We supply greeters and waiters to malls, trade fairs and airports, and we build our own equipment.
We need a wheeled humanoid service robot that welcomes guests, shows them information and hands them drinks.

1. Volume: ten a year.
2. Size: a person's height, 1.5 to 1.85 m. It weighs no more than 100 kg and passes an 800 mm door with its arms hanging.
3. Travel: 0.5 m/s on smooth, level indoor floors. It also climbs, descends and holds on 1:12 ramps. In a crowd it must move off in any direction while still facing its guest.
4. Serving: each hand carries 0.5 kg at full stretch. It can hand over a drink at a 1.1 m high counter, 0.2 m ahead of its base.
5. Manners: it turns its head to the speaker, talks, and bows by at least 15 degrees.
6. Screen: our menus run on a 10.1-inch landscape touchscreen with a front of 253 x 150 mm. It goes on the chest.
7. Power: two hours' work per charge, at an average of no more than 250 W. It recharges within 12 hours and cannot move while plugged in.
8. Balance: it stays upright in a hard stop, even when bowing with both hands full.
9. Awareness: it notices people and obstacles on every side, and stops by itself before a stair.
10. Stopping: one latching button halts all motion without relying on software, and the arms must not drop suddenly. An attendant can then push the robot aside.
11. Touch: children will handle it. No moving joint may trap a finger.
12. Service: one technician reaches the battery and fuses within five minutes, with hand tools.
13. Making: our workshop builds special machinery in small lots. It cannot support tooling that needs long runs, and two fitters assemble each robot.

# The design

## What the loads are

I budget 90 kg. On a 1:12 ramp, 90 × 9.81 × sin 4.76 gives 73 N along the slope.

An arm held out level with 0.5 kg loads the shoulder with (1.2 × 0.09 + 1.3 × 0.36 + 0.35 × 0.55 + 0.5 × 0.57) × 9.81 = 10.3 N m. The terms are upper arm, forearm, hand and drink; the link masses are estimates.

The worst bow is 20 degrees with both arms out. Torso, head and shoulders give 12 kg × 9.81 × 0.4 m × sin 20 = 16 N m. The arms add 2 × 10.3 N m, and carrying their 6.7 kg forward adds 11 N m. The total is 48 N m.

## Main choices

| Question | Chosen | Alternative | Why it loses |
|---|---|---|---|
| Base | Three omni wheels at 120 degrees | Two driven wheels and castors | Cannot move sideways while facing a guest |
| | | Four mecanum wheels | A fourth drive, and springing to keep all four on the floor |
| Bow and lean | Universal joint, two screw actuators | Geared servo on each axis | 48 N m is seven times our strongest servo's 6.8 N m, and each axis needs a brake |
| Shoulder | Servo and spur stage | Servo direct | 6.8 N m against 10.3 |
| Fingers | One servo for all four | One servo each | Four 22 mm cases take 88 mm; the finger pack is 46.5 mm wide |
| Large shells | Formed sheet | Powder printing | The skirt is 593 mm wide and about 860 high: many bonded sections |

## Staying upright on three wheels

The wheels stand on a 232 mm radius, so the front tipping line is only 116 mm from the centre. Bowed with full hands, 91 kg leaves 104 − 48 = 56 N m. With the centre of mass at an estimated 0.42 m, the robot tips at 56 / (91 × 0.42) = 1.5 m/s².

The brakes give 0.32 × 20 = 6.4 N m per wheel, or 84 N at the rim. Forward that is 2 × 84 × cos 30 = 146 N, or 1.6 m/s². Three wheels alone would tip.

So a sprung ball castor sits between each two wheels, 248 mm out and 1 mm off the floor. Its 220 N preload acts 132 mm beyond the tipping line, adds 29 N m and raises the limit to 2.2 m/s². At the foot of a ramp the castor must yield 132 / 12 − 1 = 10 mm; it has 12.

## Torque, axis by axis

| Axis | Needs, N m | Has, N m |
|---|---|---|
| Wheel, worst heading | 2/3 × 73 N × 0.076 m = 3.7 | 7 |
| Waist yaw, bowed on a ramp | 48 / 12 = 4 | 15 |
| Waist pitch | 48 | 2 × 1000 N × 0.033 m = 66 |
| Shoulder pitch, roll | 10.3 | 11.2 |
| Upper-arm twist, elbow | (1.3 × 0.12 + 0.35 × 0.31 + 0.5 × 0.33) × 9.81 = 4.2 | 6.8 |
| Forearm twist, wrist bend | (0.35 × 0.09 + 0.5 × 0.114) × 9.81 = 0.9 | 1.5 |
| Wrist tilt | (0.35 × 0.055 + 0.5 × 0.075) × 9.81 = 0.6 | 1.5 |
| Fingers, drink at the tips | 4.9 N × 0.07 m = 0.34 | 0.85 |
| Neck pitch | 1.3 kg × 9.81 × 0.1 m = 1.3 | 4 |

Shoulder pitch uses a 52:30 stage. From stop to stop the arm swings 198 degrees and the servo 343, so its one-turn encoder always knows the arm's position. A 3:1 stage would need 594 degrees. Roll swings only 90 degrees, so it can take 63:21 and a weaker servo.

Servo outputs should not carry bending. Each twist joint has a spindle in two 6804 bearings, 10.9 mm apart. In the upper arm they see about 5.9 N m, a couple of 540 N.

The 80 × 80 × 3 column has strength to spare. A 100 N sideways push at the shoulder gives 106 N m at its cable holes, where the section modulus is 14,800 mm³: 7 MPa, or some 21 at a hole's edge, against the steel's 235.

## A waist that cannot pinch

The skirt ends in a ball of 141 mm radius round the waist pivot, and the torso's hem carries a socket of 145. Both share one centre, so the seam stays 2 to 4 mm wide through yaw, bow and lean.

## Hands that hold a glass

One servo pushes a rod through all four fingers, and links curl their tips. The padded thumb swings on an axis slanted by 30 degrees, to oppose index and middle finger.

## Making ten a year

| Pieces | Material | Process | What it asks of the shape |
|---|---|---|---|
| Skirt, bell cover, chest, back | ABS | Vacuum forming, routing | Front and rear halves that leave the tool; bonded tongues align the seams |
| Head shells, shell blocks, sensor holders | PA12 | Powder printing | Ears, bosses and undercuts come free |
| Visor | Polycarbonate | Forming, routing | One even wall |
| Chassis, deck, waist plates | Steel S235 | Laser, drilling, tapping | Flat plates |
| Column | Steel S235 | Sawn tube, welded flanges | Square ends |
| Torso frame, upper-arm plates | Aluminium 6061 | Laser, reaming | Reamed holes set gear centres |
| Hinge brackets, forearm plates, thumbs | Aluminium 5052 | Laser, bending | Inner radius at least the thickness |
| Bearing housings, yokes, wrist drums, fingers | Aluminium 6061 | Milling | Round pocket corners |
| Spindles, roll axles | Aluminium 7075 | Turning | Steps along one axis |
| Wheel axles, shoulder shafts | Steel C45 | Turning | Keyseats |
| Shoulder gears | Steel 42CrMo4 | Hobbing | Teeth open at both ends |

Motors, gearboxes, brakes, servos, actuators, bearings, omni wheels, castors, battery, computer, screen and sensors are bought.

## Power, leads and the stop chain

The battery holds 22.2 V × 35 Ah = 777 Wh. The main loom climbs inside the column and through the 40 mm opening of the waist cross, close to all three axes. Each arm has one chain of supply and RS-485 leads, which passes through the hollow shoulder shaft and loops outside the other joints. It branches only at the hand board.

The stop button has two contacts. Each feeds one of two relays in series and one safe-torque-off input on every wheel driver. The charging plug opens the same chain. Wheel and waist-yaw brakes close, the actuators lock themselves, and a resistor across the supply makes the arm motors brake as the arms sink.

## Building and servicing

Wheel modules go on the chassis first, then castors, deck, column, battery and boards. Waist and torso frame follow. Each arm is built on the bench, slides into the frame and takes four screws. The neck and head frame come next, and the shells last. Three outside screws free the bell cover and give access to battery and main fuses; three more free the back shell over the body board's fuses.

## Check against the brief

| Need | Verdict |
|---|---|
| 1, 13 Volume, making | Met: no piece needs an injection mould or casting die; assembly hours to be tested |
| 2 Size, mass | Size met: 1,650 mm of 1,850, about 600 mm wide for the 800 mm door. The 90 kg are a budget under the limit of 100; to be weighed with covers and guards |
| 3 Travel | Any direction met by the omni wheels. Speed met: 8.4 rad/s × 0.076 m = 0.64 m/s on the worst heading, against 0.5. Ramp torque met, and brakes hold 84 N per wheel against 49. Grip at the ramp's foot to be tested. At its top both rear castors press 2 × 220 N × 0.24 m = 106 N m about the front wheels, the weight only 90 × 9.81 × 0.116 = 102: the rear wheel can lift, so their preload and gap must be reworked |
| 4 Serving | Reach met: √(569² − 191²) − 4 − 278 = 254 mm. At the shoulder the payload leaves 8% in hand on estimated masses, so the finished arm is to be weighed; covers, glove and ledge may add no more than (11.2 − 10.34) / (9.81 × 0.55) = 0.16 kg at the hand. A wet glass may slip without the ledge; grip to be tested |
| 5 Manners | Met: 20 degree bow against 15, two-axis neck, speaker |
| 6 Screen | Met: 253 × 150 mm front in a 255 × 152 mm opening |
| 7 Power | 777 / 250 = 3.1 h; average draw to be tested. Charging takes 35 Ah / 4 A = 9 h of the 12, plus a taper at the end that is to be timed. Plug interlock met |
| 8 Balance | 2.2 against the brakes' 1.6 m/s²; the controller must keep the motors' braking force to the brakes' 146 N as well, because slowing at 1.6 down a ramp would count as 1.6 + 73 / 90 = 2.4. To be tested |
| 9 Awareness | Eleven sonars ring the bell, but table tops are missed; coverage to be tested. Drop sensors see 215 mm ahead of a wheel; that way the top speed is 0.64 / cos 30 = 0.74 m/s, and a level stop takes 0.74² / (2 × 1.6) = 171 mm, plus 30 mm in 40 ms. To be tested |
| 10 Stopping | Software-free stop met; pushing aside missed with a flat battery; arm sinking and pushing force to be tested |
| 11 Touch | Met at the waist as drawn, 2 to 4 mm against EN 71-1's 5 mm for hinge gaps, but the formed shells are to be gauged; missed at arms, hands, neck and wheels |
| 12 Service | Three screws for the bell cover, three for the back shell; the forearm boards' fuses lie open, and the arm covers must keep them in reach; time to be tested |

These weak spots stay open:

- The arms are open, with hinge gaps and lead loops that can pinch or snag. They need covers before children come near. A full nod also narrows the gap under the chin, and fingers can reach the wheels under the hem, which stands 32 mm off the floor. The hands need padded gloves, the neck a soft gaiter and each wheel a close guard; the cut of the covers round the lead loops, the guards' height at the foot of a ramp and the force of a closing hand have to be worked out. The model that follows has none of these changes yet, nor the reworked castors above, nor the ledge, the tilt sensor, the spare battery and the second ring of sonars below, and all of them hold up its release.
- The thumb presses 0.6 / 0.106 = 5.7 N at its tip. At a friction of 0.5 on two faces that barely holds 4.9 N, and a wet glass may slip. A padded ledge must carry the glass from below; I have yet to find it a place clear of the moving fingers.
- A 10 degree lean on top of the full bow adds (12 × 0.4 + 6.7 × 0.48) × 9.81 × sin 10 = 14 N m. It loads one actuator to about 48 / 0.066 + 14 / 0.132 = 830 of its 1000 N.
- Downhill, braking drops to (1.5 × 84 − 73) / 90 = 0.6 m/s² on the worst heading. The controller must hold 0.4 m/s there, and needs a tilt sensor to tell it of the slope: a stop then takes 0.4² / (2 × 0.6) = 133 mm, plus 16 mm in 40 ms, of the 215 mm that the drop sensors see.
- A key switch lifts the wheel brakes from the battery. With a flat battery the robot cannot be pushed. A small spare battery must then feed the brakes' 3 × 6 = 18 W through the key switch; its place, its charging and its socket on the power board have to be worked out.
- Sonars at 144 mm height miss table tops, and driving forwards the low front castor meets a door sill before the wheels do; how high a sill its 30 mm ball can climb has to be worked out. A second ring of sonars must look out at table height; where the hanging arms leave them a free view is still open.
- Hands can reach the skirt, the thumb the fingers, and an arm raised above 130 degrees and rolled inward the shoulder shell; the controller must keep them apart, within limits yet to be set.

design.py (build123d, millimetres) builds the pieces and their assembly, and ends with product, the parts list, where each made piece names the folder of its shop programs. Part 1 of 5:

FILE: design.py
"""Wheeled humanoid service robot: omni base, three-axis waist, two seven-axis arms with hands, two-axis neck."""
import math
from bisect import bisect
from collections import defaultdict
from contextlib import contextmanager
from functools import cache
from itertools import accumulate

from build123d import *


# ================================================================ sizes

WAIST_YAW = 5
ARM_POSE = {"left": {"pitch": 0, "roll": 0, "elbow": 0, "twist": 85, "bend": 0, "tilt": -2}, "right": {"pitch": 3, "roll": 10.5, "elbow": 8, "twist": 85, "bend": 0, "tilt": -2}}

# The skeleton
WHEEL_D, WHEEL_W, WHEEL_R = 152, 38, 232
WHEEL_ANGLES = (-30, -150, 90)
WAIST_Z = 810
SHOULDER_X, SHOULDER_Y, SHOULDER_Z = 230, 4, 1291
UPPER_ARM, FOREARM, WRIST_STEP = 240, 215, 39
NECK_YAW_Z, NECK_PITCH_Z = 1352, 1460

# The waist's shells are a ball and its socket round the pivot, so the seam stays too narrow for a finger in every pose
BALL_R, SOCKET_R, BALL_TOP = 141, 145, 36  # the ball ends so many degrees above its equator
HEM_R, HEM_RISE, HEM_TILT, HEM_TAPER, SEAM_BAND = 140, 53, 6, 0.19, 10

# Skirt rows, up to the ball: height, half width, half depth, set-back of the bell's middle panel
SKIRT_WALL, SKIRT_HEM = 3.9, 32
SKIRT_ROWS = [(SKIRT_HEM, 293, 293, 15), (75, 293, 293, 15), (120, 293, 293, 15), (165, 293, 293, 15), (205, 293, 293, 15), (240, 290, 290, 16),
              (272, 276, 276, 17), (298, 250, 250, 16), (317, 208, 207, 12), (336, 160, 158, 4), (364, 122, 118, 0), (412, 102, 96, 0),
              (474, 94, 87, 0), (541, 97, 87, 0), (612, 108, 100, 0), (683, 124, 120, 0), (748, 138, 137, 0), (790, BALL_R, BALL_R, 0), (WAIST_Z, BALL_R, BALL_R, 0)]
PANEL_FRONT = (44, 53)  # the crease lies between these angles
PANEL_REAR = (58, 75)
PAINT_T = 0.15  # primer and paint under what is clamped on a shell
SEAM = 0.25  # each formed half ends so far short of the parting
SKIRT_DRAFT = 0.012  # of the radius, toward the parting
SLOT_FROM, SLOT_TO, SLOT_W = 121, 281, 32
TONGUES = {"Hem": 200, "Stem": 530, "Hip": 800, "Waist": 940, "Flank": 1080, "Armpit": 1225}  # their heights
SONAR_Z, SONAR_PITCH, SONAR_HOLE = 144, 26, 16.5
SONARS_FRONT = (-64, -32, 0, 32, 64)
SONARS_REAR = (-83, -50, -17, 17, 50, 83)
SONAR_LOOM_Z, SONAR_TIES = 164, {True: (56, 22, -10, -41), False: (-77, -40, -7, 27, 56)}  # in front and behind
SERVICE_ANGLE, SERVICE_Z, SERVICE_WINDOW = -26, 201, (110, 40, 8)
COVER_TOP, COVER_SCREW_Z, FLANK_SCREW = 530, 508, (10, 40)  # the bell's rear half comes off for service

# Torso rows: height, half width, depth in front, depth behind, half width of the flat, of its corner, fullness
TORSO_WALL = 3
SCREEN_Y, SCREEN_Z, SCREEN_TILT = -122, 1286, 13
SCREEN_W, SCREEN_H = 255, 152
chest = lambda z: -SCREEN_Y + (SCREEN_Z - z) * math.tan(math.radians(SCREEN_TILT))
BACK_Y, LOIN_Y = 102, 82
TORSO_ROWS = [(840, 144, 145, 145, 4, 144, 0.7), (863, HEM_R, 138, 143, 4, HEM_R, 0.7), (890, 135, 130, 138, 4, 135, 0.7), (925, 125, 114, 119, 8, 124, 0.72),
              (960, 114, 95, 96, 14, 111, 0.8), (990, 108, 83, LOIN_Y, 22, 104, 0.9),
              (1020, 105, 79, LOIN_Y, 30, 101, 1.0), (1067, 109, 86, LOIN_Y, 50, 103, 1.1), (1108, 123, 110, 92, 78, 115, 1.3), (1140, 141, 133, 98, 102, 132, 1.5),
              (1160, 152, 145, 100, 118, 142, 1.7), (1172, 157, chest(1172), 101, 126, 146, 1.8), (1186, 162, chest(1186), BACK_Y, 134, 149, 1.8),
              (1210, 168, chest(1210), BACK_Y, 138, 153, 1.8), (1252, 171, chest(1252), BACK_Y, 138, 157, 1.8), (1300, 169, chest(1300), BACK_Y, 138, 158, 1.8),
              (1335, 170, chest(1335), BACK_Y, 138, 160, 1.8), (1352, 176, chest(1351), 96, 138, 160, 1.8), (1362, 193, chest(1361), 91, 138, 160, 1.7),
              (1368, 208, chest(1367), 88, 138, 158, 1.6), (1373, 220, chest(1372), 86, 138, 156, 1.5), (1379, 227, chest(1378), 84, 138, 155, 1.5),
              (1386, 227, 97, 81, 137, 155, 1.5), (1391, 219, 89, 74, 132, 154, 1.5), (1393, 198, 76, 63, 118, 145, 1.3), (1394, 150, 62, 51, 88, 120, 1.1),
              (1394, 90, 44, 38, 46, 80, 0.9), (1394, 30, 24, 24, 5, 28, 0.75)]
YOKE_TIP, YOKE_RISE, YOKE_FALL, THROAT_DIP = 226, 13, 0.06, 1
WING_ROOT, WING_RISE, WING_FULL = 1345, 25, 0.9  # over this rise the back fills out behind each wing, to a broad, blunt tip
THROAT_Z, THROAT_HALF, THROAT_SHARE = 1368, 115, 0.6  # the yoke is hollowed round the neck, by this share of its height above THROAT_Z
SCREEN_SCREWS = [(x, 81) for x in (-131, 0, 131)] + [(x, -84) for x in (-133, 0, 133)]
BACK_POSTS, LOIN_POST, STOP_Z, STOP_HOLE = [(-35, 1284), (35, 1284)], (0, 1020), 1276, 22.5
CHEST_POST, BELLY_POST = (96, 1332), (20, 1030)
NECK_D, NECK_HOLE, SHOULDER_HOLE, ROUTED_R = 76, 80, 72, 3.5

# Head rows, as those of the torso
HEAD_WALL, HEAD_HEM = 3.5, 1408
HEAD_ROWS = [(HEAD_HEM, 68, 68, 70, 4, 68, 0.7), (1425, 67, 69, 72, 4, 67, 0.7), (1458, 66, 72, 78, 4, 66, 0.68), (1487, 75, 78, 88, 4, 75, 0.66),
             (1520, 82, 84, 96, 4, 82, 0.7), (1565, 84, 92, 99, 4, 84, 0.75), (1600, 77, 88, 92, 4, 77, 0.75), (1628, 61, 70, 74, 4, 61, 0.75),
             (1645, 41, 44, 48, 3, 41, 0.75), (1650, 20, 22, 24, 2, 20, 0.72), (1650, 4, 4, 4, 0.5, 4, 0.7)]
CHIN, BROW = 22, 4
VISOR = [(0, 1568), (30, 1569), (56, 1573), (64, 1570), (66, 1560), (59, 1540), (45, 1528), (31, 1520), (24, 1506), (16, 1496), (0, 1492)]
MOUTH = [(1467, 28, 8), (1454, 24, 6), (1441, 20, 4)]  # height, half width, rise of the corners
EAR_X, EAR_TOP, EAR_FOOT = 95, (1566, 1549), (1476, 1501)  # each ear is a wedge of the shell itself; its flanks rise between these heights
EAR_FRONT, EAR_BACK = (-33, -8), (-29, -6)  # and between these depths of each half
JAW_SEAM, JAW_SEAM_W, JAW_SEAM_DEPTH = [(-20, 1475), (-20, 1456), (-25, 1436)], 3, 1.2  # from under each ear down the jaw
FACE_BOSSES = [(x, z) for x in (-42, 42) for z in (1502, 1588)]
SKULL_BOSSES = [(-50, 1530), (50, 1530)]
NAPE = ((28, 1405), (82, 1460))  # cut away to look up

# Bus servos: nose and tail from the output axis, width, height. The output is a horn or a hexagon shaft, on one side.
LARGE, SMALL, MINI = (20, 44, 40, 47), (14, 32, 28, 34), (11, 25, 22, 26)
HORN_D, HORN_H, HORN_PCD, PILOT_D, HEX, STRONG_HEX, HEX_PLAY = 23.5, 4, 14, 6, 8, 10, 0.05
SPACER_L = LARGE[0] + LARGE[1] - LARGE[3]
LARGE_END_HOLES = [(y, z) for y in (-6, 6) for z in (-10, -37)]
LARGE_SIDE_HOLES, LARGE_SIDE_PITCH = (-6, 4, 36), 22
LARGE_BACK_HOLES, LARGE_TOP_HOLES = [(20, -7), (20, 7), (34, -12), (34, 12)], [(34, -12), (34, 12)]
LARGE_NOSE_DOWELS, LARGE_BACK_DOWELS, DOWEL_L = [(0, -10), (0, -37)], [(-15, 0), (34, 0)], 10
SMALL_SIDE_HOLES, SMALL_SIDE_PITCH = (-5, 5, 15, 26), 16
MINI_SIDE_HOLES, MINI_SIDE_PITCH, MINI_HORN_D, CRANK_PIN = (-4, 6, 19), 14, 20, (0, HORN_PCD / 2)
# Sockets: mouth, way out, way of the pins
LARGE_SOCKETS = {"left": ((22, 20, -38), "+Y", "+X"), "right": ((22, -20, -38), "-Y", "+X"), "tail 1": ((44, 0, -18), "+X", "+Y"), "tail 2": ((44, 0, -29), "+X", "+Y")}
SMALL_SOCKETS = {"nose 1": ((-14, 0, -12), "-X", "+Y"), "nose 2": ((-14, 0, -23), "-X", "+Y"), "tail": ((32, 0, -17), "+X", "+Y")}
MINI_SOCKETS = {"nose 1": ((-11, 0, -7.5), "-X", "+Y"), "nose 2": ((-11, 0, -14), "-X", "+Y"), "tail": ((25, 0, -13), "+X", "+Y")}

# Ball bearings: bore, outside, width, inner ring
BEARINGS = {"6202": (15, 35, 11, 21.4), "6805": (25, 37, 7, 28.8), "6804": (20, 32, 7, 23.8), "6803": (17, 26, 5, 19.9), "688": (8, 16, 5, 10.6)}
IDLER_FLANGE = (18, 1.1)  # of the F688
PITCH = {2: 0.4, 2.5: 0.45, 3: 0.5, 4: 0.7, 5: 0.8, 6: 1, 8: 1.25}
CLEAR = {2: 2.4, 2.5: 2.9, 3: 3.4, 4: 4.5, 5: 5.5, 6: 6.6, 8: 9}

# Nets of the plugs, from pin 1 on
LOOM_NETS = ("V_RIGHT_ARM", "V_LEFT_ARM", "V_TRUNK", "VL", "BUS_A", "STOP1", "GND", "GND", "GND", "GND", "BUS_B", "STOP2")
CHASSIS_NETS = ("VL", "GND", "BUS_A", "BUS_B", "DRIVE_A", "DRIVE_B", "RUN", "START", "SEE_VMID", "SEE_VM", "SEE_READY")
WHEEL_BUS_NETS = ("GND", "DRIVE_A", "DRIVE_B", "READY", "RELEASE", "STOP2")
STOP_NETS = ("V_STOP", "STOP1", "V_STOP", "STOP2")
PANEL_NETS = ("V_RELEASE", "RELEASE", "STOP1", "READY")
CHARGER_NETS, CHARGE_PORT_NETS = ("CHARGE_N", "CHARGE"), ("CHARGE_N", "CHARGE_PORT")
COMPUTER_NETS = ("V_COMPUTER", "GND", "BUS_A", "BUS_B", "AUDIO")
SERVO_RAILS = {"J2": "V_LEFT_ARM", "J3": "V_RIGHT_ARM", "J4": "V_NECK", "J5": "V_LEFT_RAM", "J6": "V_RIGHT_RAM"}
ARM_RAILS = ("V_LEFT_ARM", "V_RIGHT_ARM", "V_ELBOW")
sonar_nets = lambda number: ("+5V", f"TRIG{number % 2}", f"ECHO{number}", "GND")
drop_nets = lambda number: (f"DROP{number}", "GND", "+5V")

# Base
CHASSIS_Z, CHASSIS_T, CHASSIS_R = 34, 10, 268
DECK_Z, DECK_T, DECK_R = 160, 8, 250
FLOOR, DECK_TOP = CHASSIS_Z + CHASSIS_T, DECK_Z + DECK_T
GAP_ANGLES, POST_RADII = (30, 150, 270), (112, 212)
CASTOR_R, CASTOR_LIFT, CASTOR_TRAVEL, CASTOR_D, CASTOR_BALL, CASTOR_HOLES, CASTOR_FLANGE_T = 248, 1, 12, 42, 30, 60, 4
DROP_SPREAD, DROP_R, DROP_Z, DROP_DIP = 23, 266, 31, 8
WHEEL_HOUSING_X, WHEEL_HOUSING_L, WHEEL_PCD = 157, 46, 36
WHEEL_FEET = [(x, z) for x in (-37, 37) for z in (9, 37)]
GEARBOX_SIDE, GEARBOX_L, GEARBOX_HOLES, BRAKE_L = 60, 52, 46, 20
MOTOR_SHAFT_D, MOTOR_FLAT, MOTOR_PILOT_D, MOTOR_PILOT_H = 8, 3.5, 36, 2  # a pilot centres the motor in the brake, and that in the gearbox
DRIVER_AT, DRIVER_HOLES = (150, 88), 88
HEM_BLOCKS_FRONT, HEM_BLOCKS_REAR, EAR_W = (-24, 24), (-40, 40), 34
BATTERY, BATTERY_Y, BATTERY_PAD, STRAP_X, STRAP_HOLES = (200, 110, 100), 130, 4, 79, 144
BOARD_SIZE, BOARD_HOLES, BOARD_LIFT = (130, 100), (120, 90), 10
POWER_BOARD_SIZE, POWER_BOARD_HOLES = (160, 130), (150, 120)
POWER_BOARD_AT, CHASSIS_BOARD_AT = (152, -30), (-150, -25)
DECK_WAYS, WAY_D, TIE_MOUNT_H = [(70, -125), (-70, -125)], 32, 4.5
COLUMN, COLUMN_WALL, FLANGE_T, FLANGE_HOLES, COLUMN_WAY_Z, COLUMN_WAY_D = 80, 3, 8, 110, 235, 32

# The boards' sockets: x, y, and the height at which the wires leave the plug
BOARD_SOCKETS = {
    "Power board": {"J1": (70, -32, 31), "J2": (-67, 27, 21), "J3": (-52, 27, 21), "J4": (-37, 27, 21), "J5": (-66, 39, 10), "J6": (-50, 39, 10), "J7": (-34, 39, 10),
                    "J8": (-8, 30, 25), "J9": (34, 48, 10), "J10": (-36, 56, 11), "J11": (68, 26, 21), "J12": (68, 40, 10), "J13": (68, 8, 18)},
    "Chassis board": {"J1": (-36, -42, 11), "J2": (-55, 0, 11), "J3": (55, 0, 11), "J4": (-42, -28, 11)},
    "Body board": {"J1": (0, -33, 7), "J2": (-44, 38, 18), "J3": (44, 38, 18), "J4": (17, 38, 10), "J5": (-44, -26, 10), "J6": (44, -26, 10), "J7": (-24, -30, 11),
                   "J8": (0, 38, 10), "J9": (-16, 38, 10), "J10": (30, 38, 11)},
    "Forearm board": {"J1": (0, -1, 6), "J2": (0, 9, 10)},
    "Hand board": {"J1": (0, 6, 10), "J2": (-15, -5, 10), "J3": (15, -5, 10), "J4": (0, -5, 10)}}

# Waist
WAIST_PLATE_Z, WAIST_T = 704, 8
WAIST_TOP = WAIST_PLATE_Z + WAIST_T
COLUMN_L = WAIST_PLATE_Z - DECK_TOP - 2 * FLANGE_T
SLEW_BORE, SLEW_D, SLEW_H, SLEW_INNER_PCD, SLEW_OUTER_PCD = 35, 95, 15, 45, 83  # size RU66
PULLEY_TEETH, PULLEY_D, PULLEY_H, MOTOR_PULLEY_D, YAW_MOTOR_X, YAW_MOTOR_HOLES = 64, 100.7, 42, 30.7, 80, 24
GROOVE_DEPTH, GROOVE_R, GROOVE_FLANK, GROOVE_TIP_R = 2.2, 1.6, 7, 0.5  # HTD 5M
YAW_MOTOR_LIFT, YAW_PLATE_T, YAW_PLATE_HOLES, PULLEY_HUB, HUB_TOP, KEEPER_T = 8, 5, (22, 62), 90, 36, 10
BELT_W, RIM_TOP = 25, 29
YAW_REACH, OVERRUN, YAW_STOP_R, YAW_STOP_D = 45, 5, 86, 16  # hard stops stand OVERRUN degrees past a range
TURNTABLE_Z = WAIST_TOP + SLEW_H + PULLEY_H
CHEEK_X, CHEEK_SCREWS, TRUNNION_D, TRUNNION_HOLES = 37, (-18, 10, 38), 10, 20
CHEEK_DOWELS, CHEEK_DOWEL_HOLE = (-4, 24), 3.98
RACEWAY_D, TRUNNION_L, THRUST_GAP = TRUNNION_D - 0.02, 19, 1.15
RAM_X, RAM_Y, RAM_L = 66, 35, 220
HIP_BLOCK_Y = 82

# Torso frame
FRAME_T, WEB_T, WEB_SCREWS, SHIM_T = 6, 12, (900, 1050, 1180), 0.5
WEB_DOWELS, WEB_DOWEL = (912, 1168), (5, 16)
WEB_X = CHEEK_X + WAIST_T - WEB_T
FRAME_FRONT, FRAME_REAR = -LARGE[0], LARGE[1] + SHIM_T
FRAME_EDGE = [(22, WAIST_Z), (25, 842), (48, 882), (48, 1070), (70, 1100), (70, 1190), (110, 1225), (150, 1258), (150, 1326), (118, 1340), (50, 1346), (28, 1368)]
BODY_BOARD_Z = 1155
PITCH_HOUSING_X, PITCH_HOUSING_L, PITCH_HOUSING_HOLES, RETAINER_HOLES = 116, 36, 48, (34, 38)
MODULE, ROLL_TEETH, PITCH_TEETH, PINION_TEETH, GEAR_W, GEAR_HUB, PINION_W, BACKLASH = 1, 63, 52, 21, 8, 13, 10, 0.08
PITCH_OVERRUN = 1.5  # the hard stop comes before the arm meets the wing
PITCH_PINION_TEETH, PITCH_REACH, PITCH_STOP_R, STOP_PIN = 30, (-45, 150), 26, (6, 24)  # from stop to stop the servo makes less than its encoder's one turn
KEYWAY, GEAR_KEY_Z, GEAR_KEY_L = (5, 14.8), -6.5, 12  # width and reach from the axis, for a DIN 6885 key small enough for the hollow shaft
GEAR_CENTRES, PITCH_CENTRES = MODULE * (ROLL_TEETH + PINION_TEETH) / 2, MODULE * (PITCH_TEETH + PITCH_PINION_TEETH) / 2
PITCH_SERVO_X, PITCH_SERVO_Z = 101, SHOULDER_Z - math.sqrt(PITCH_CENTRES ** 2 - SHOULDER_Y ** 2)

# Arms
PLATE_T, HINGE_T, RING_PCD, ROLL_GEAR_PCD, ROLL_SPIGOT = 3, 5, 29, 34, 7
YOKE_BASE, YOKE_FRONT, YOKE_W = -48, -14, 43
YOKE_SCREWS = [(y, z) for y in (-8, 8) for z in (-25, 25)]
SHOULDER_PLATE_SCREWS, LUG_X, LUG_SCREWS = [(-20, 29), (20, 29)], -42, (14, 31)
ARM_TWIST_DROP, FOREARM_TWIST_DROP = 147, 118
TWIST_BLOCK, TWIST_H, TWIST_SCREWS, SPINDLE_TOP, COLLAR_T = 16, 26, 28, 35, 15
ELBOW_REACH = UPPER_ARM - ARM_TWIST_DROP - SPINDLE_TOP
WRIST_REACH = FOREARM - FOREARM_TWIST_DROP - SPINDLE_TOP
FOREARM_BOARD, FOREARM_BOARD_DROP, FOREARM_BOARD_LIFT = (32, 26), 43, 4
FOREARM_BOARD_HOLES = [(y, FOREARM_BOARD_DROP - x) for x, y in LARGE_BACK_HOLES[2:]]
RELIEF_AT, RELIEF_DEPTH, RELIEF_R = 32, 7, 12  # in the elbow's idler leg: the board passes, until the forearm plate stops on the twist housing

# Wrists: a polished drum in two halves turns in a wide fork. It holds the bend servo, and the tilt servo hangs between its cheeks.
WRIST_R, WRIST_WAIST_R, WRIST_HALF, WRIST_ROUND, WRIST_HUB_L, WRIST_LEG, WRIST_FORK_R = 30, 28.5, 37.5, 6, 21, 38, 12
WRIST_CHEEK_AT, WRIST_CHEEK_W, WRIST_CHEEK_DROP = 25, 34, 51
WRIST_WALL, WRIST_END_T, WRIST_FLOOR_T, WRIST_RIB_T, WRIST_SLOT_L, WRIST_HOLLOW_L, PLUG_WAY_D = 2, 3, 4, 3, 21.5, 28, 16
WRIST_FLOOR, TILT_Y = SMALL[2] / 2 - WRIST_STEP, -(SMALL_SIDE_HOLES[0] + SMALL_SIDE_HOLES[-1]) / 2
BEND_SCREWS, TILT_SCREWS = SMALL_SIDE_HOLES[:2], SMALL_SIDE_HOLES[::3]
HAND_BOARD, HAND_BOARD_HOLES, HAND_BOARD_DROP = (64, 24), 57, 33

# Hands: x points out of the back of the hand, y from the index to the little finger
PALM_REACH, PALM_LEG, PALM_X, PALM_T, PALM_H = 31, 24, 14.5, 8, 28
PALM_SCREWS, PALM_END_SCREWS = (-10, 10), (7, 21)
HAND_SERVO_Z, FINGER_SERVO_X, KNUCKLE_X, KNUCKLE_Z = -PALM_REACH - MINI[2] / 2, -15, 4, -60
PHALANX, FINGER_W, FINGERTIP_W, FINGERTIPS = 30, 9, 10, {"index": 36, "middle": 40, "ring": 36, "little": 27}
CLEVIS_W, CLEVIS_DEPTH, TONGUE_W, TONGUE_REACH, TONGUE_SLANT = 4, 7.5, 3.8, 6.3, 35
LINK_T, LINK_PLAY = 1.5, 0.3
FINGER_GAP = LINK_T + 2 * LINK_PLAY
PALM_W = 4 * FINGER_W + 5 * FINGER_GAP
FINGER_SERVO_Y = PALM_W / 2 - FINGER_GAP - HORN_H
ANCHOR, DRIVE_ROD, CRANK = (8.5, -4), (-4.5, -11), (-8.5, -6)  # two rods from the knuckle, and the link's pin from the fingertip's pivot
THUMB_AT, THUMB_SLANT = (-26, -25), 30  # its axis is slanted, so that it swings in front of index and middle finger
THUMB_L, THUMB_W, THUMB_TIP_W, THUMB_FACE, THUMB_HOLES = 106, 29, 18, 18, (38, 51, 64, 96)
PAD_T, PAD_W, PAD_X, PAD_BACK = 2, 9, -4.5, 3.5


# ================================================================ features

WAYS = {"+X": (1, 0, 0), "-X": (-1, 0, 0), "+Y": (0, 1, 0), "-Y": (0, -1, 0), "+Z": (0, 0, 1), "-Z": (0, 0, -1)}
UP = (Align.CENTER, Align.CENTER, Align.MIN)
CUT = Mode.SUBTRACT
PAINT, DARK = "#a9bec6 gloss paint", "dark grey paint"
AL, AL_SHEET, STEEL, SHAFT_STEEL, GEAR_STEEL, STAINLESS = "aluminium 6061-T6", "aluminium 5052-H32", "mild steel S235", "steel C45", "alloy steel 42CrMo4", "stainless steel 304"
PIECES, building = {}, []


def way(name):
    return Vector(WAYS[name] if isinstance(name, str) else name)


def at(origin, z="+Z", x=None):
    """A place by its origin and the ways of its z and x."""
    return Location(Plane(origin, way(x or ("+Y" if abs(way(z).X) > 0.9 else "+X")), way(z)))


def ring(pcd, count, first=0):
    return [(pcd / 2 * math.cos(a), pcd / 2 * math.sin(a)) for a in (math.radians(first + 360 * k / count) for k in range(count))]


def corners(width, height=None):
    return [(i * width / 2, j * (height or width) / 2) for i in (-1, 1) for j in (-1, 1)]


def pair(pitch, y=0):
    return [(-pitch / 2, y), (pitch / 2, y)]


def both_sides(half):
    """The whole outline from its right half."""
    return [*half, *((-x, y) for x, y in reversed(half) if x)]


def piece(name, material=None, finish=None, mirror="y", **entry):
    """Names a piece and builds it once. mirror: the axis of its own across which it is symmetric, so that it serves both arms."""
    def register(build):
        @cache
        def make():
            building.append(make)
            part = build()
            building.pop()
            return part
        make.name, make.mirror, make.holes, make.threads = name, mirror, [], []
        make.entry = {key: value for key, value in dict(material=material, finish=finish, **entry).items() if value}
        if "bought" not in entry:
            make.entry["folder"] = name.lower().replace(" ", "_").replace("-", "_")
        PIECES[name] = make
        return make
    return register


def rod(d, z0, z1, spots=((0, 0),), on=Location(), mode=Mode.ADD):
    with Locations(*[on * Pos(x, y, z0) for x, y in spots]):
        Cylinder(d / 2, z1 - z0, align=UP, mode=mode)


def block(xs, ys, zs, on=Location(), mode=Mode.ADD):
    with Locations(on * Pos(xs[0], ys[0], zs[0])):
        Box(xs[1] - xs[0], ys[1] - ys[0], zs[1] - zs[0], align=Align.MIN, mode=mode)


def drill(face, spots, d, depth, kind="drill", through=True):
    """Holes down from a face; they go on the piece's hole list."""
    rod(d, -depth, 0, spots, face, CUT)
    if kind == "drill" and not through:
        with Locations(*[face * Pos(*s, -depth - 0.3 * d) for s in spots]):
            Cone(0, d / 2, 0.3 * d, align=UP, mode=CUT)
    building[-1].holes += [dict(kind=kind, at=(face * Pos(*s)).position, along=-face.z_axis.direction, d=d, depth=depth, through=through) for s in spots]


def ream(face, spots, d, depth, through=True):
    drill(face, spots, d, depth, "ream", through)
    if not through:
        rod(d - 0.2, -depth - 0.5, -depth, spots, face, CUT)


def lead_in(face, d):
    """Chamfers the mouth of the last hole, out to that diameter."""
    with Locations(face * Pos(0, 0, -1)):
        Cone(d / 2 - 1, d / 2, 1, align=UP, mode=CUT)
    building[-1].holes[-1]["countersink"] = d


def thread(face, spots, d, depth, male=False, pitch=None):
    building[-1].threads += [{"male": male, "d": d, "pitch": pitch or PITCH[d], "from": (face * Pos(*s)).position, "to": (face * Pos(*s, -depth)).position} for s in spots]


def tap(face, spots, d, depth, through=True):
    drill(face, spots, d, depth, "tap", through)
    thread(face, spots, d, depth)
    if not through:
        rod(round(d - PITCH[d] + 0.01, 1), -depth - 3 * PITCH[d], -depth, spots, face, CUT)


def turned(start, outside, bore=(), chamfer=0.4):
    """A turned body along z from start. outside and bore: (diameter, up to z) in turn. Both ends are chamfered."""
    def steps(sizes, lean):
        line = [(d / 2, z) for (d, end), begin in zip(sizes, [start, *(z for _, z in sizes)]) for z in (begin, end)]
        (r0, z0), (r1, z1) = line[0], line[-1]
        return [(r0 + lean, z0), (r0, z0 + chamfer), *line[1:-1], (r1, z1 - chamfer), (r1 + lean, z1)] if chamfer else line
    outer = steps(outside, -chamfer)
    inner = steps(bore, chamfer) if bore else [(0, start), (0, outside[-1][1])]
    building[-1].outer, building[-1].inner = outer, inner
    revolve(Face(Wire.make_polygon([(r, 0, z) for r, z in outer + inner[::-1]])), Axis.Z)


def groove(shaft, d, z0, z1):
    building[-1].groove = (shaft, d, z0, z1)
    revolve(Face(Wire.make_polygon([(d / 2, 0, z0), (shaft, 0, z0), (shaft, 0, z1), (d / 2, 0, z1)])), Axis.Z, mode=CUT)


def keyseat(shaft, z, length, width, depth):
    """A seat for a DIN 6885 key, on the shaft's +x side."""
    building[-1].keyseat = (shaft, z, length, width, depth)
    with BuildSketch(Plane((shaft / 2 - depth, 0, z), (0, 0, 1), (1, 0, 0)), mode=Mode.PRIVATE) as seat:
        SlotOverall(length, width)
    extrude(seat.sketch, depth + 1, mode=CUT)


def bend_of(t, radius=None):
    """Inner radius, the tightest unless it is given, and k factor for that thickness."""
    radius = radius or (t if t <= 3 else 1.5 * t)
    return radius, 0.38 if radius <= t else 0.43 if radius <= 3 * t else 0.5


def allowance(t, radius=None):
    """The flat length of a square bend."""
    radius, k = bend_of(t, radius)
    return math.pi / 2 * (radius + k * t)


def fold(blank, t, bends, web=None, radius=None):
    """Sheet from its blank. A bend: the way to its flange, where it starts along that way, and 90 (up) or -90. Outer bends come first. web: what stays flat beside them."""
    building[-1].blank, building[-1].thickness, building[-1].bends = (blank + web if web else blank).face(), t, bends
    sheet, (radius, _) = Solid.extrude(blank.face(), (0, 0, t)), bend_of(t, radius)
    building[-1].radius = radius
    for toward, start, angle in bends:
        out = way(toward)
        root = Plane(out * start, z_dir=out)
        axis = Axis(out * start + Vector(0, 0, t + radius if angle > 0 else -radius), out.cross(Vector(0, 0, angle)))
        flat = sheet.split(root, Keep.BOTTOM)
        flange = sheet.split(root.offset(allowance(t, radius)), Keep.TOP).translate(out * -allowance(t, radius)).rotate(axis, 90)
        knees = [Solid.revolve(f, 90, axis) for f in flat.faces() if abs(f.center().dot(out) - start) < 1e-4]
        sheet = flat.fuse(*knees, flange).solid()
    add(sheet)
    if web:
        extrude(web, t, (0, 0, 1))


def teeth(count, z0, z1):
    """Cuts involute teeth of 20 degrees into the blank, one of them on +x."""
    building[-1].teeth = (count, z0, z1)
    pitch_r, angle = MODULE * count / 2, math.radians(20)
    base, root, tip = pitch_r * math.cos(angle), pitch_r - 1.25 * MODULE, pitch_r + 1.1 * MODULE
    involute = lambda a: math.tan(a) - a
    half_gap = lambda r: math.pi / (2 * count) + BACKLASH / (2 * pitch_r) - involute(angle) + involute(math.acos(min(base / r, 1)))
    flank = [(r * math.cos(half_gap(r)), r * math.sin(half_gap(r)), z0) for r in (root, pitch_r, tip)]
    other = [(x, -y, z) for x, y, z in flank]
    gap = Face(Wire([Edge.make_three_point_arc(*flank), Edge.make_line(flank[2], other[2]), Edge.make_three_point_arc(*other[::-1]), Edge.make_line(other[0], flank[0])]))
    extrude([gap.rotate(Axis.Z, (k + 0.5) * 360 / count) for k in range(count)], z1 - z0, (0, 0, 1), mode=CUT)


def hexagon(flats, z0, z1, mode=Mode.ADD):
    extrude(Face(Wire.make_polygon([(x, y, z0) for x, y in ring(flats / math.cos(math.pi / 6), 6)])), z1 - z0, (0, 0, 1), mode=mode)


def sockets(table, size=(12.6, 4.4, 5)):
    building[-1].sockets = {**getattr(building[-1], "sockets", {}), **table}
    for mouth, out, row in table.values():
        block((-size[0] / 2, size[0] / 2), (-size[1] / 2, size[1] / 2), (-size[2], 0), at(mouth, out, row), CUT)


def top(z):
    return Pos(0, 0, z)


def under(z):
    return at((0, 0, z), "-Z")


HORN_HOLES, HORN_DOWELS = ring(HORN_PCD, 4, 45), pair(HORN_PCD)
HEM_PLANE = Plane(top(WAIST_Z) * Rot(-HEM_TILT, 0, 0) * top(HEM_RISE))
BEHIND = Rot(0, 0, 180)
SCREEN_PLACE = Pos(0, SCREEN_Y, SCREEN_Z) * Rot(90 - SCREEN_TILT, 0, 0)


# ================================================================ sculpted shells

def ease(t):
    t = min(max(t, 0), 1)
    return t * t * (3 - 2 * t)


def faired(rows, steps):
    """Close rows on a fair curve, which the given rows steer."""
    beyond = lambda a, b: tuple(2 * p - q for p, q in zip(a, b))
    net = [beyond(rows[0], rows[1]), *rows, beyond(rows[-1], rows[-2])]
    weights = lambda t: ((1 - t) ** 3, 3 * t ** 3 - 6 * t * t + 4, -3 * t ** 3 + 3 * t * t + 3 * t + 1, t ** 3)
    return [tuple(sum(w * v for w, v in zip(weights(i / steps), column)) / 6 for column in zip(*net[k:k + 4]))
            for k in range(len(rows) - 1) for i in range(steps)] + [rows[-1]]


def half_outline(half, depth, flat, corner, full, count):
    """Points round the front of a row: a flat, then a conic to each side. They lie closer where it turns."""
    fine = [(flat * k / 20, -depth) for k in range(20)]
    for t in (k / 200 for k in range(201)):
        a, b, c = (1 - t) ** 2, 2 * full * t * (1 - t), t * t
        fine.append(((a * flat + b * corner + c * half) / (a + b + c), -depth * (a + b) / (a + b + c)))
    ways = [0, *(math.atan2(q[1] - p[1], q[0] - p[0]) for p, q in zip(fine, fine[1:]))]
    run = [s + way * depth / 6 for s, way in zip([0, *accumulate(map(math.dist, fine, fine[1:]))], ways)]
    spots = [(bisect(run, s := run[-1] * k / count) - 1, s) for k in range(count)]
    right = [tuple(p + (q - p) * (s - run[i]) / (run[i + 1] - run[i]) for p, q in zip(fine[i], fine[i + 1])) for i, s in spots] + [fine[-1]]
    return [(-x, y) for x, y in right[:0:-1]] + right


def seamed(net):
    return [[Vector(p.X, min(p.Y, -SEAM), p.Z) for p in row] for row in net]


def levelled(net):
    """The net with its first and last row level."""
    level = lambda row: [Vector(p.X, p.Y, row[0].Z) for p in row]
    return [level(net[0]), *net[1:-1], level(net[-1])]


def skirt_point(front, angle, z, half, depth, back):
    first, last = PANEL_FRONT if front else PANEL_REAR
    back *= 1 - ease((abs(angle) - first) / (last - first))
    draft = 1 + SKIRT_DRAFT * (max(abs(angle) - 60, 0) / 30) ** 2
    return Vector(draft * (half - back) * math.sin(math.radians(angle)), -(depth - back) * math.cos(math.radians(angle)), z - 0.8 * back * ease((z - 205) / 95))


@cache
def skirt_net(front):
    ball = [(WAIST_Z + BALL_R * math.sin(a), BALL_R * math.cos(a), BALL_R * math.cos(a), 0) for a in (math.radians(BALL_TOP * k / 7) for k in range(1, 8))]
    return seamed([[skirt_point(front, k * 2.25 - 90, *row) for k in range(81)] for row in faired(SKIRT_ROWS, 2) + ball])


def hem_plane(front):
    """As that half of the torso sees it."""
    return HEM_PLANE if front else Plane(BEHIND * HEM_PLANE.location * BEHIND)


@cache
def torso_net(front):
    def point(x, y, z):
        z += (YOKE_RISE * (x / YOKE_TIP) ** 2 + YOKE_FALL * y) * ease((z - 1320) / 58)
        z -= THROAT_SHARE * max(z - THROAT_Z, 0) * ease((THROAT_HALF - abs(x)) / 70)
        u, v, rise = hem.to_local_coords(Vector(x, y, z))
        cone = 1 + ((HEM_R - HEM_TAPER * rise) / math.hypot(u, v) - 1) * (1 - ease((rise - 12) / 50))  # the hem is a true cone round the waist ring
        return Vector(cone * x, cone * y, z)

    def row(z, half, ahead, behind, flat, corner, full):
        rear_corner = corner + WING_FULL * (half - corner) * ease((z - WING_ROOT) / WING_RISE)
        outline = half_outline(half, ahead, flat, corner, full, 26) if front else half_outline(half, behind, 0.6 * flat, rear_corner, min(full, 0.5 + full / 2.5), 26)
        return [point(x, y, z) for x, y in outline]
    hem = hem_plane(front)
    return seamed(levelled([row(*sizes) for sizes in faired(TORSO_ROWS, 3)]))


@cache
def head_net(front):
    def face(x, y, z):
        jaw = ease((1 - math.hypot(x / 74, min(z - 1520, 0) / 118)) / 0.3) * (1 - 0.8 * ease((z - 1470) / 110)) * ease((1640 - z) / 50)
        brow = ease((z - 1583 - 0.5 * abs(x) - (x / 21) ** 4) / 12) * ease((1648 - z) / 40)
        return Vector(x, y - front * (CHIN * jaw + BROW * brow) * ease(-y / 35), z)
    return levelled([[face(x, y, z) for x, y in half_outline(half, ahead if front else behind, flat, corner, full, 28)]
                     for z, half, ahead, behind, flat, corner, full in faired(HEAD_ROWS, 6)])


def head_wall(front):
    """That half of the head, with its ears drawn out of both faces of the wall."""
    def eared(p, depth):
        share = math.prod(ease((v - foot - math.copysign(0.9 * depth, crest - foot)) / (crest - foot))
                          for v, (foot, crest) in ((p.Z, EAR_TOP), (p.Z, EAR_FOOT), (p.Y, EAR_FRONT if front else EAR_BACK)))
        return Vector(p.X + share * (math.copysign(EAR_X - depth, p.X) - p.X), p.Y, p.Z)
    return wall_between(*([[eared(p, depth) for p in row] for row in sunk(head_net(front), depth)] for depth in (0, HEAD_WALL)))


def sunk(net, depth):
    """The net moved inward, square to its surface; its edges stay in their planes."""
    out = []
    for i, row in enumerate(net):
        out.append([])
        for j, p in enumerate(row):
            across = sum((v.normalized() for v in (row[min(j + 1, len(row) - 1)] - p, p - row[max(j - 1, 0)]) if v.length), Vector())
            up = sum((v.normalized() for v in (net[min(i + 1, len(net) - 1)][j] - p, p - net[max(i - 1, 0)][j]) if v.length), Vector())
            move = up.cross(across).normalized() * depth
            if i in (0, len(net) - 1) and up.Z > 0.5:
                move -= up * (move.Z / up.Z)
            if j in (0, len(row) - 1):
                move -= across * (move.Y / across.Y)
            out[-1].append(p + move)
    return levelled(out)


def surface(net):
    """The loft through a net's rows, and its four edges: hem, left, top, right."""
    face = Shell.make_loft([Wire([Edge.make_spline(row, parameters=list(range(len(row))))]) for row in net]).face()
    middles = (net[0][len(net[0]) // 2], net[len(net) // 2][0], net[-1][len(net[0]) // 2], net[len(net) // 2][-1])
    return face, [min(face.edges(), key=lambda e: e.distance_to(p)) for p in middles]


def layer(net, outer, inner):
    """The wall between two depths under a net's surface."""
    return wall_between(sunk(net, outer), sunk(net, inner))


def wall_between(outer, inner):
    (out_face, out_edges), (in_face, in_edges) = surface(outer), surface(inner)
    rims = [Face(Wire([a, Edge.make_line(a @ 1, b @ 1), b, Edge.make_line(b @ 0, a @ 0)])) if abs(a.center().Z - b.center().Z) < 0.01 or k % 2
            else Face.make_surface_from_curves(a, b) for k, (a, b) in enumerate(zip(out_edges, in_edges))]
    return Solid(Shell([out_face, in_face, *rims])).fix()


def room(net, depth):
    """All that lies deeper than that under a net's surface."""
    face, (hem, left, top, right) = surface(sunk(net, depth))
    low, high = (Edge.make_line(e @ 0, e @ 1) for e in (hem, top))
    return Solid(Shell([face, Face(Wire([hem, low])), Face(Wire([top, high])), Face(Wire([left, low, right, high]))])).fix()


def on_drum(angle, r, z):
    """A place on the bell, so many degrees from straight ahead; its z points outward."""
    return Rot(0, 0, angle) * at((0, -r, z), "-Y")


DRUM_R = SKIRT_ROWS[0][1]
PANEL_R = DRUM_R - SKIRT_ROWS[0][3]
FLANK_X = DRUM_R * (1 + SKIRT_DRAFT)
SLOT_PLACES = [Pos(side * (SLOT_FROM + SLOT_TO) / 2, 0, 240) for side in (-1, 1)]


def on_bell(front, angle, z):
    """A place on the skin of that half; its z is square to the skin."""
    before, here, after = (skirt_point(front, angle + k, z, *SKIRT_ROWS[0][1:]) for k in (-1, 0, 1))
    return at(here, (after - before).cross(way("+Z")).normalized(), after - before)


def flank_seats(front):
    """Where that half is screwed to the ears of the chassis"""
    return [on_bell(front, side * math.degrees(math.acos(FLANK_SCREW[0] / DRUM_R)), FLANK_SCREW[1]) for side in (-1, 1)]


@cache
def cover_seat():
    return at((0, min(skirt_net(False), key=lambda row: abs(row[0].Z - COVER_SCREW_Z))[40].Y, COVER_SCREW_Z), "-Y")


def skirt(front):
    add(layer(skirt_net(front), 0, SKIRT_WALL))
    with BuildSketch(mode=Mode.PRIVATE) as slot:
        Rectangle(SLOT_TO - SLOT_FROM, SLOT_W)
    extrude([place * slot.face() for place in SLOT_PLACES], 150, mode=CUT)
    for angle in SONARS_FRONT if front else SONARS_REAR:
        drill(on_bell(front, angle, SONAR_Z) * top(1), pair(SONAR_PITCH), SONAR_HOLE, SKIRT_WALL + 4)
    for seat in flank_seats(front):
        drill(seat * top(1), [(0, 0)], CLEAR[4], SKIRT_WALL + 2)


@piece("Front skirt shell", "ABS", PAINT)
def make_front_skirt_shell():
    with BuildPart() as part:
        skirt(True)
    return part.part


@piece("Rear skirt shell", "ABS", PAINT)
def make_rear_skirt_shell():
    with BuildPart() as part:
        add(layer(skirt_net(False), 0, SKIRT_WALL))
        split(bisect_by=Plane.XY.offset(COVER_TOP + SEAM))
    return part.part


@piece("Bell cover", "ABS", PAINT)
def make_bell_cover():
    """Three screws from outside free it, and with it battery, fuses and boards"""
    with BuildPart() as part:
        skirt(False)
        split(bisect_by=Plane.XY.offset(COVER_TOP - SEAM), keep=Keep.BOTTOM)
        with BuildSketch(on_drum(SERVICE_ANGLE, PANEL_R - 15, SERVICE_Z)):
            RectangleRounded(*SERVICE_WINDOW)
        extrude(amount=40, mode=CUT)
        drill(cover_seat() * top(1), [(0, 0)], CLEAR[5], SKIRT_WALL + 2)
    return part.part


@piece("Slot insert", "PA12", "black gloss paint")
def make_slot_insert():
    """The dark strip over the bell's flank; its lip lies under both shells."""
    def band(outer, inner):
        a, b = (Edge.make_spline([row[-1] + Vector(0, SEAM, 0) for row in sunk(skirt_net(True), d) if 220 < row[-1].Z < 420]) for d in (outer, inner))
        return Face(Wire([a, Edge.make_line(a @ 1, b @ 1), b, Edge.make_line(b @ 0, a @ 0)]))
    with BuildPart() as part:
        extrude(band(0.8, 8), SLOT_W / 2 - 0.1, (0, 1, 0), both=True)
        extrude(band(7, 9), SLOT_W / 2 + 5, (0, 1, 0), both=True)
        block((SLOT_FROM + 0.4, SLOT_TO - 0.4), (-30, 30), (250, 385), mode=Mode.INTERSECT)
    return part.part


@piece("Hem block", "PA12", "grey plastic")
def make_hem_block():
    """Bonded into the bell; it stands on the chassis and passes a kick on to its rim"""
    with BuildPart() as part:
        block((-13, 13), (-PANEL_R, 10 - CHASSIS_R), (CHASSIS_Z, FLOOR + 6))
        block((-13, 13), (-PANEL_R, -CHASSIS_R), (CHASSIS_Z, FLOOR + 36))
        rod(2 * (PANEL_R - SKIRT_WALL) - 0.1, 0, DECK_Z, mode=Mode.INTERSECT)
        rod(2 * CHASSIS_R + 1, 0, FLOOR, mode=CUT)
    return part.part


@piece("Hip block", "PA12", "grey plastic")
def make_hip_block():
    """Bonded into the skirt and screwed onto the waist plate"""
    with BuildPart() as part:
        block((-22, 22), (-BALL_R, 8 - HIP_BLOCK_Y), (WAIST_TOP, WAIST_TOP + 8))
        block((-22, 22), (-BALL_R, -10 - HIP_BLOCK_Y), (WAIST_TOP, WAIST_TOP + 28))
        block((-17, 17), (-34 - HIP_BLOCK_Y, 0), (WAIST_TOP + 8, WAIST_TOP + 28), mode=CUT)
        add(room(skirt_net(True), SKIRT_WALL + 0.05), mode=Mode.INTERSECT)
        rod(CLEAR[5] + 0.5, WAIST_TOP, WAIST_TOP + 8, pair(24, -HIP_BLOCK_Y), mode=CUT)
    return part.part


STEM_INSERT = SKIRT_WALL + 0.5


@piece("Stem block", "PA12", "grey plastic")
def make_stem_block():
    """Bonded under the rear skirt's lower edge; it bears on the column, backs the bell cover and takes its top screw"""
    with BuildPart() as part:
        block((-26, 26), (-BALL_R, -COLUMN / 2 - 0.2), (COVER_SCREW_Z - 10, COVER_TOP + 25))
        for x in (-21, 6):
            block((x, x + 15), (-74, -COLUMN / 2 - 5), (0, WAIST_Z), mode=CUT)
        add(room(skirt_net(False), SKIRT_WALL + 0.08), mode=Mode.INTERSECT)
        rod(5, -STEM_INSERT - 11, 0, on=cover_seat(), mode=CUT)
    return part.part


def tongue(net, wall, z, height=60):
    """Bonded inside one shell's rim; it reaches under the other shell and keeps the seam flush"""
    rim = [row[-1] for row in net if abs(row[-1].Z - z) < height]
    low, high = (min(rim, key=lambda p: abs(p.Z - end)) for end in (z - height / 2, z + height / 2))
    with BuildPart() as part:
        with BuildSketch(Plane.XZ.offset(1)):
            Polygon((low.X - wall - 7, low.Z), (low.X + 20, low.Z), (high.X + 20, high.Z), (high.X - wall - 7, high.Z), align=None)
        extrude(amount=13)
        add(room(net, wall + 0.08), mode=Mode.INTERSECT)
        extrude(part.faces().sort_by(Axis.Y)[-1], 1, (0, 1, 0))
        mirror(about=Plane.XZ)
    return part.part


@piece("Hem tongue", "PA12", "grey plastic")
def make_hem_tongue():
    return tongue(skirt_net(True), SKIRT_WALL, TONGUES["Hem"])


@piece("Stem tongue", "PA12", "grey plastic")
def make_stem_tongue():
    return tongue(skirt_net(True), SKIRT_WALL, TONGUES["Stem"], 100)


@piece("Hip tongue", "PA12", "grey plastic")
def make_hip_tongue():
    return tongue(skirt_net(True), SKIRT_WALL, TONGUES["Hip"])


@piece("Waist tongue", "PA12", "grey plastic")
def make_waist_tongue():
    return tongue(torso_net(True), TORSO_WALL, TONGUES["Waist"], 30)


@piece("Flank tongue", "PA12", "grey plastic")
def make_flank_tongue():
    return tongue(torso_net(False), TORSO_WALL, TONGUES["Flank"])


@piece("Armpit tongue", "PA12", "grey plastic")
def make_armpit_tongue():
    return tongue(torso_net(False), TORSO_WALL, TONGUES["Armpit"], 40)


@piece("Yoke tongue", "PA12", "grey plastic")
def make_yoke_tongue():
    """As the other tongues, under the seam on top of the shoulder"""
    with BuildPart() as part:
        block((125, 175), (-14, -1), (TORSO_ROWS[-1][0] - 4, NECK_PITCH_Z))
        add(room(torso_net(True), TORSO_WALL + 0.08), mode=Mode.INTERSECT)
        extrude(part.faces().sort_by(Axis.Y)[-1], 1, (0, 1, 0))
        mirror(about=Plane.XZ)
    return part.part


@piece("Waist ring", "PA12", "black plastic")
def make_waist_ring():
    """Half of the socket over the skirt's ball. Its band is the dark seam under the torso; its spigot is bonded into the hem."""
    low, high, seat = HEM_RISE - SEAM_BAND, HEM_RISE + 10, HEM_R - TORSO_WALL - 0.2
    socket = [(math.sqrt(SOCKET_R ** 2 - z * z), z) for z in (high, HEM_RISE, low)]
    with BuildPart() as part:
        with BuildSketch(Plane.XZ):
            with BuildLine():
                ThreePointArc(*socket)
                Polyline(socket[2], (HEM_R + 0.5, low), (HEM_R - 0.5, HEM_RISE - 0.1), (seat, HEM_RISE - 0.1), (seat - 10 * HEM_TAPER, high), socket[0])
            make_face()
        revolve(axis=-Axis.Z, revolution_arc=180)
        split(bisect_by=Plane.XZ.offset(SEAM))
    return part.part


FRAME_FACE = at((0, FRAME_FRONT - FRAME_T, 0), "-Y")


@piece("Left chest post", "PA12", "grey plastic")
def make_left_chest_post():
    """Bonded under the chest's yoke, and screwed to the frame from behind"""
    x, z = CHEST_POST
    with BuildPart() as part:
        with BuildSketch(Plane.YZ.offset(x - 16)):
            with Locations((FRAME_FRONT - FRAME_T, z)):
                Polygon((0, -7), (0, 70), (-44, 70), (-44, 46), (-14, -7), align=None)
        extrude(amount=32)
        block((x - 12, x + 12), (z + 8, z + 46), (4, 50), FRAME_FACE, CUT)
        add(room(torso_net(True), TORSO_WALL + 0.08), mode=Mode.INTERSECT)
        rod(6, 0, 12, [CHEST_POST], FRAME_FACE, CUT)
    return part.part


@piece("Right chest post", "PA12", "grey plastic")
def make_right_chest_post():
    with BuildPart() as part:
        add(make_left_chest_post().mirror(Plane.YZ))
    return part.part


@piece("Belly post", "PA12", "grey plastic")
def make_belly_post():
    """Bonded into the chest shell's waist, and screwed to the frame from behind"""
    x, z = BELLY_POST
    with BuildPart() as part:
        block((-x - 7, x + 7), (z - 12, z + 12), (0, 80), FRAME_FACE)
        block((7 - x, x - 7), (z - 12, z + 12), (0, 45), FRAME_FACE, CUT)
        add(room(torso_net(True), TORSO_WALL + 0.08), mode=Mode.INTERSECT)
        rod(6, 0, 12, pair(2 * x, z), FRAME_FACE, CUT)
    return part.part


def torso_half(front):
    add(layer(torso_net(front), 0, TORSO_WALL).split(hem_plane(front)))
    drill(at((0, 0, THROAT_Z + 15), "+Z", "+Y"), [(0, 0)], NECK_HOLE, 20)
    for side in ("+X", "-X"):
        drill(at(way(side) * 180 + Vector(0, SHOULDER_Y if front else -SHOULDER_Y, SHOULDER_Z), side), [(0, 0)], SHOULDER_HOLE, 25)


@piece("Chest shell", "ABS", PAINT)
def make_chest_shell():
    with BuildPart() as part:
        torso_half(True)
        with BuildSketch(SCREEN_PLACE):
            RectangleRounded(SCREEN_W, SCREEN_H, ROUTED_R)
        extrude(amount=6, both=True, mode=CUT)
        drill(SCREEN_PLACE * top(1), SCREEN_SCREWS, CLEAR[3], TORSO_WALL + THROAT_DIP + 2)
    return part.part


@piece("Back shell", "ABS", PAINT)
def make_back_shell():
    with BuildPart() as part:
        torso_half(False)
        drill(at((0, -BACK_Y - 1, 0), "-Y"), BACK_POSTS, CLEAR[5], TORSO_WALL + 2)
        drill(at((0, -BACK_Y - 1, 0), "-Y"), [(0, STOP_Z)], STOP_HOLE, TORSO_WALL + 2)
        drill(at((0, -LOIN_Y - 1, 0), "-Y"), [LOIN_POST], CLEAR[5], TORSO_WALL + 2)
    return part.part


VISOR_WALL, VISOR_PLAY, VISOR_REBATE, VISOR_LEDGE = (0.2, 1.95), 0.3, 2, 3


def visor_outline(inset):
    outline = Edge.make_spline([(x, -20, z) for x, z in [*both_sides(VISOR), VISOR[0]]], [(1, 0, 0)] * 2)
    inward = lambda t: (outline % t).cross(Vector(0, -1, 0))
    return Edge.make_spline([outline @ (k / 72) + inward(k / 72) * inset for k in range(72)], periodic=True)

def visor_prism(inset):
    return Solid.extrude(Face(Wire([visor_outline(inset)])), (0, -110, 0))


def visor_opening():
    """The hole inside the visor's ledge. It fans out from the centre of the face's curve, so that the ledge has a square edge"""
    (ledge, _), edge, centre = surface(sunk(head_net(True), VISOR_REBATE)), visor_outline(VISOR_LEDGE), -24
    rim = [ledge.find_intersection_points(Axis(edge @ (k / 72), (0, -1, 0)))[0][0] for k in range(72)]
    fanned = lambda y: [(p.X * (y - centre) / (p.Y - centre), y, p.Z) for p in rim]
    return Solid.make_loft([Wire([Edge.make_spline(fanned(y), periodic=True, parameters=list(range(73)))]) for y in (-45, -110)], ruled=True)


HEAD_PLATE_Y = -LARGE[2] / 2


@piece("Face shell", "PA12", PAINT)
def make_face_shell():
    net, seat = head_net(True), at((0, HEAD_PLATE_Y - PLATE_T, 0), "-Y")
    with BuildPart() as part:
        rod(9, 0, 80, FACE_BOSSES, seat)
        add(room(net, HEAD_WALL / 2), mode=Mode.INTERSECT)
        rod(4, 0, 8, FACE_BOSSES, seat, CUT)
        add(head_wall(True))
        add(visor_prism(0) - room(net, VISOR_REBATE), mode=CUT)
        add(visor_opening(), mode=CUT)
        with BuildSketch(Plane.XZ.offset(50)):
            for z, half, rise in MOUTH:
                SlotArc(Edge.make_three_point_arc((-half, z + rise), (0, z), (half, z + rise)), 4)
        extrude(amount=60, mode=CUT)
        with BuildSketch(Plane.YZ, mode=Mode.PRIVATE) as seam:
            SlotArc(Edge.make_three_point_arc(*JAW_SEAM), JAW_SEAM_W)
        add(extrude(seam.sketch, EAR_X, both=True, mode=Mode.PRIVATE) - room(net, JAW_SEAM_DEPTH), mode=CUT)
    return part.part


@piece("Visor window", "PC", "#1b2029 gloss plastic")
def make_visor_window():
    """Tinted optical sheet, formed on a polished tool."""
    with BuildPart() as part:
        add(layer(head_net(True), *VISOR_WALL))
        add(visor_prism(VISOR_PLAY), mode=Mode.INTERSECT)
    return part.part


@piece("Rear head shell", "PA12", PAINT)
def make_rear_head_shell():
    net, seat = head_net(False), at((0, -HEAD_PLATE_Y, 0), "-Y")
    (y0, z0), (y1, z1) = NAPE
    with BuildPart() as part:
        rod(12, 25, 130, SKULL_BOSSES, seat)
        add(room(net, HEAD_WALL / 2), mode=Mode.INTERSECT)
        rod(12, 0, 25, SKULL_BOSSES, seat)
        add(head_wall(False))
        rod(8, 4, 130, SKULL_BOSSES, seat, CUT)  # screw wells
        rod(CLEAR[3] + 0.3, 0, 4, SKULL_BOSSES, seat, CUT)
        with BuildSketch(Plane.YZ):
            Polygon((-y0, z0), (-y1, z1), (-y1, z0), align=None)
        extrude(amount=90, both=True, mode=CUT)
    return part.part


@piece("Head trim", "ABS", "black plastic")
def make_head_trim():
    """The dark rim under the head."""
    with BuildPart() as part:
        with BuildSketch():
            Circle(HEAD_ROWS[0][1] + 2)
            Circle(HEAD_ROWS[0][1] - 5, mode=CUT)
            with Locations((0, NAPE[0][0] + 46)):
                Rectangle(160, 100, mode=CUT)
        extrude(amount=3)
    return part.part


# ================================================================ base

def turn(angle, spots):
    return [tuple(Vector(x, y).rotate(Axis.Z, angle))[:2] for x, y in spots]


def shifted(centre, spots):
    return [(centre[0] + x, centre[1] + y) for x, y in spots]


POSTS = [spot for a in GAP_ANGLES for spot in turn(a, [(r, 0) for r in POST_RADII])]
SONAR_BACK, SONAR_SCREWS = 14, [(-20.5, -8), (20.5, 8)]
SERVICE_R, SERVICE_FOOT, SERVICE_PITCH = 262, 24, 35
DROP_PLACES = [on_drum(angle + 90 + side * DROP_SPREAD, DROP_R, DROP_Z) for angle in WHEEL_ANGLES for side in (-1, 1)]
DROP_FOOT, DROP_FEET, DROP_SCREWS = at((0, FLOOR - DROP_Z, 0), "+Y"), pair(36, 12), pair(14, -7)
DROP_BELLY = Rot(DROP_DIP, 0, 0) * at((0, -4, 0), "-Y")
CASTOR_PLACES = [Rot(0, 0, a - 90) * Pos(0, CASTOR_R) for a in GAP_ANGLES]
STRAP_SCREWS = shifted((0, BATTERY_Y), corners(2 * STRAP_X, STRAP_HOLES))


@piece("Chassis plate", STEEL, DARK)
def make_chassis_plate():
    with BuildPart() as part:
        with BuildSketch() as outline:
            Circle(CHASSIS_R)
            Polygon(*both_sides([(FLANK_X - SKIRT_WALL - 1.5, -EAR_W / 2), (FLANK_X - SKIRT_WALL, 0), (FLANK_X - SKIRT_WALL - 1.5, EAR_W / 2)]), align=None)
            with PolarLocations(WHEEL_R + 25, 3, WHEEL_ANGLES[0]):
                RectangleRounded(100, WHEEL_D - 4, 5, mode=CUT)
            with Locations(*[Rot(0, 0, a + side * DROP_SPREAD) * Pos(DROP_R, 0) for a in WHEEL_ANGLES for side in (-1, 1)]):
                RectangleRounded(68, 21, 5, mode=CUT)
            with Locations(*[place * Pos(0, CASTOR_D / 2) for place in CASTOR_PLACES]):
                SlotCenterToCenter(CASTOR_D, CASTOR_D + 1, rotation=90, mode=CUT)
            fillet(outline.vertices().filter_by(lambda v: math.hypot(v.X, v.Y) > CHASSIS_R - 1 and abs(v.Y) > 1), 2.5)
        extrude(amount=CHASSIS_T)
        face = top(CHASSIS_T)
        drill(face, [s for a in WHEEL_ANGLES for s in turn(a, [(WHEEL_HOUSING_X + z, x) for x, z in WHEEL_FEET])], CLEAR[6], CHASSIS_T)
        tap(face, [s for a in WHEEL_ANGLES for s in turn(a, shifted(DRIVER_AT, pair(DRIVER_HOLES)))], 4, CHASSIS_T)
        for place in DROP_PLACES:
            tap(top(-CHASSIS_Z) * place * DROP_FOOT, DROP_FEET, 4, CHASSIS_T)
        drill(face, POSTS, CLEAR[8], CHASSIS_T)
        for place in CASTOR_PLACES:
            tap(face * place, pair(CASTOR_HOLES), 6, CHASSIS_T)
        for seat in flank_seats(True) + [BEHIND * seat for seat in flank_seats(False)]:
            tap(top(-CHASSIS_Z) * seat * top(-SKIRT_WALL), [(0, 0)], 4, 10, through=False)
    return part.part


@piece("Deck plate", STEEL, DARK)
def make_deck_plate():
    with BuildPart() as part:
        with BuildSketch():
            Circle(DECK_R)
            with Locations(*DECK_WAYS):
                Circle(WAY_D / 2, mode=CUT)
            Circle(25, mode=CUT)
        extrude(amount=DECK_T)
        face = top(DECK_T)
        drill(face, POSTS, CLEAR[8], DECK_T)
        tap(face, corners(FLANGE_HOLES), 8, DECK_T)
        tap(face, STRAP_SCREWS + turn(180 + SERVICE_ANGLE, pair(76, SERVICE_FOOT - SERVICE_R)), 4, DECK_T)
        tap(face, shifted(POWER_BOARD_AT, corners(*POWER_BOARD_HOLES[::-1])) + shifted(CHASSIS_BOARD_AT, corners(*BOARD_HOLES[::-1])), 3, DECK_T)
    return part.part


CASTOR = "spring-loaded ball castor, 30 mm nylon ball, two-hole flange, 220 N preload, 280 N at 12 mm travel, 60 kg static"
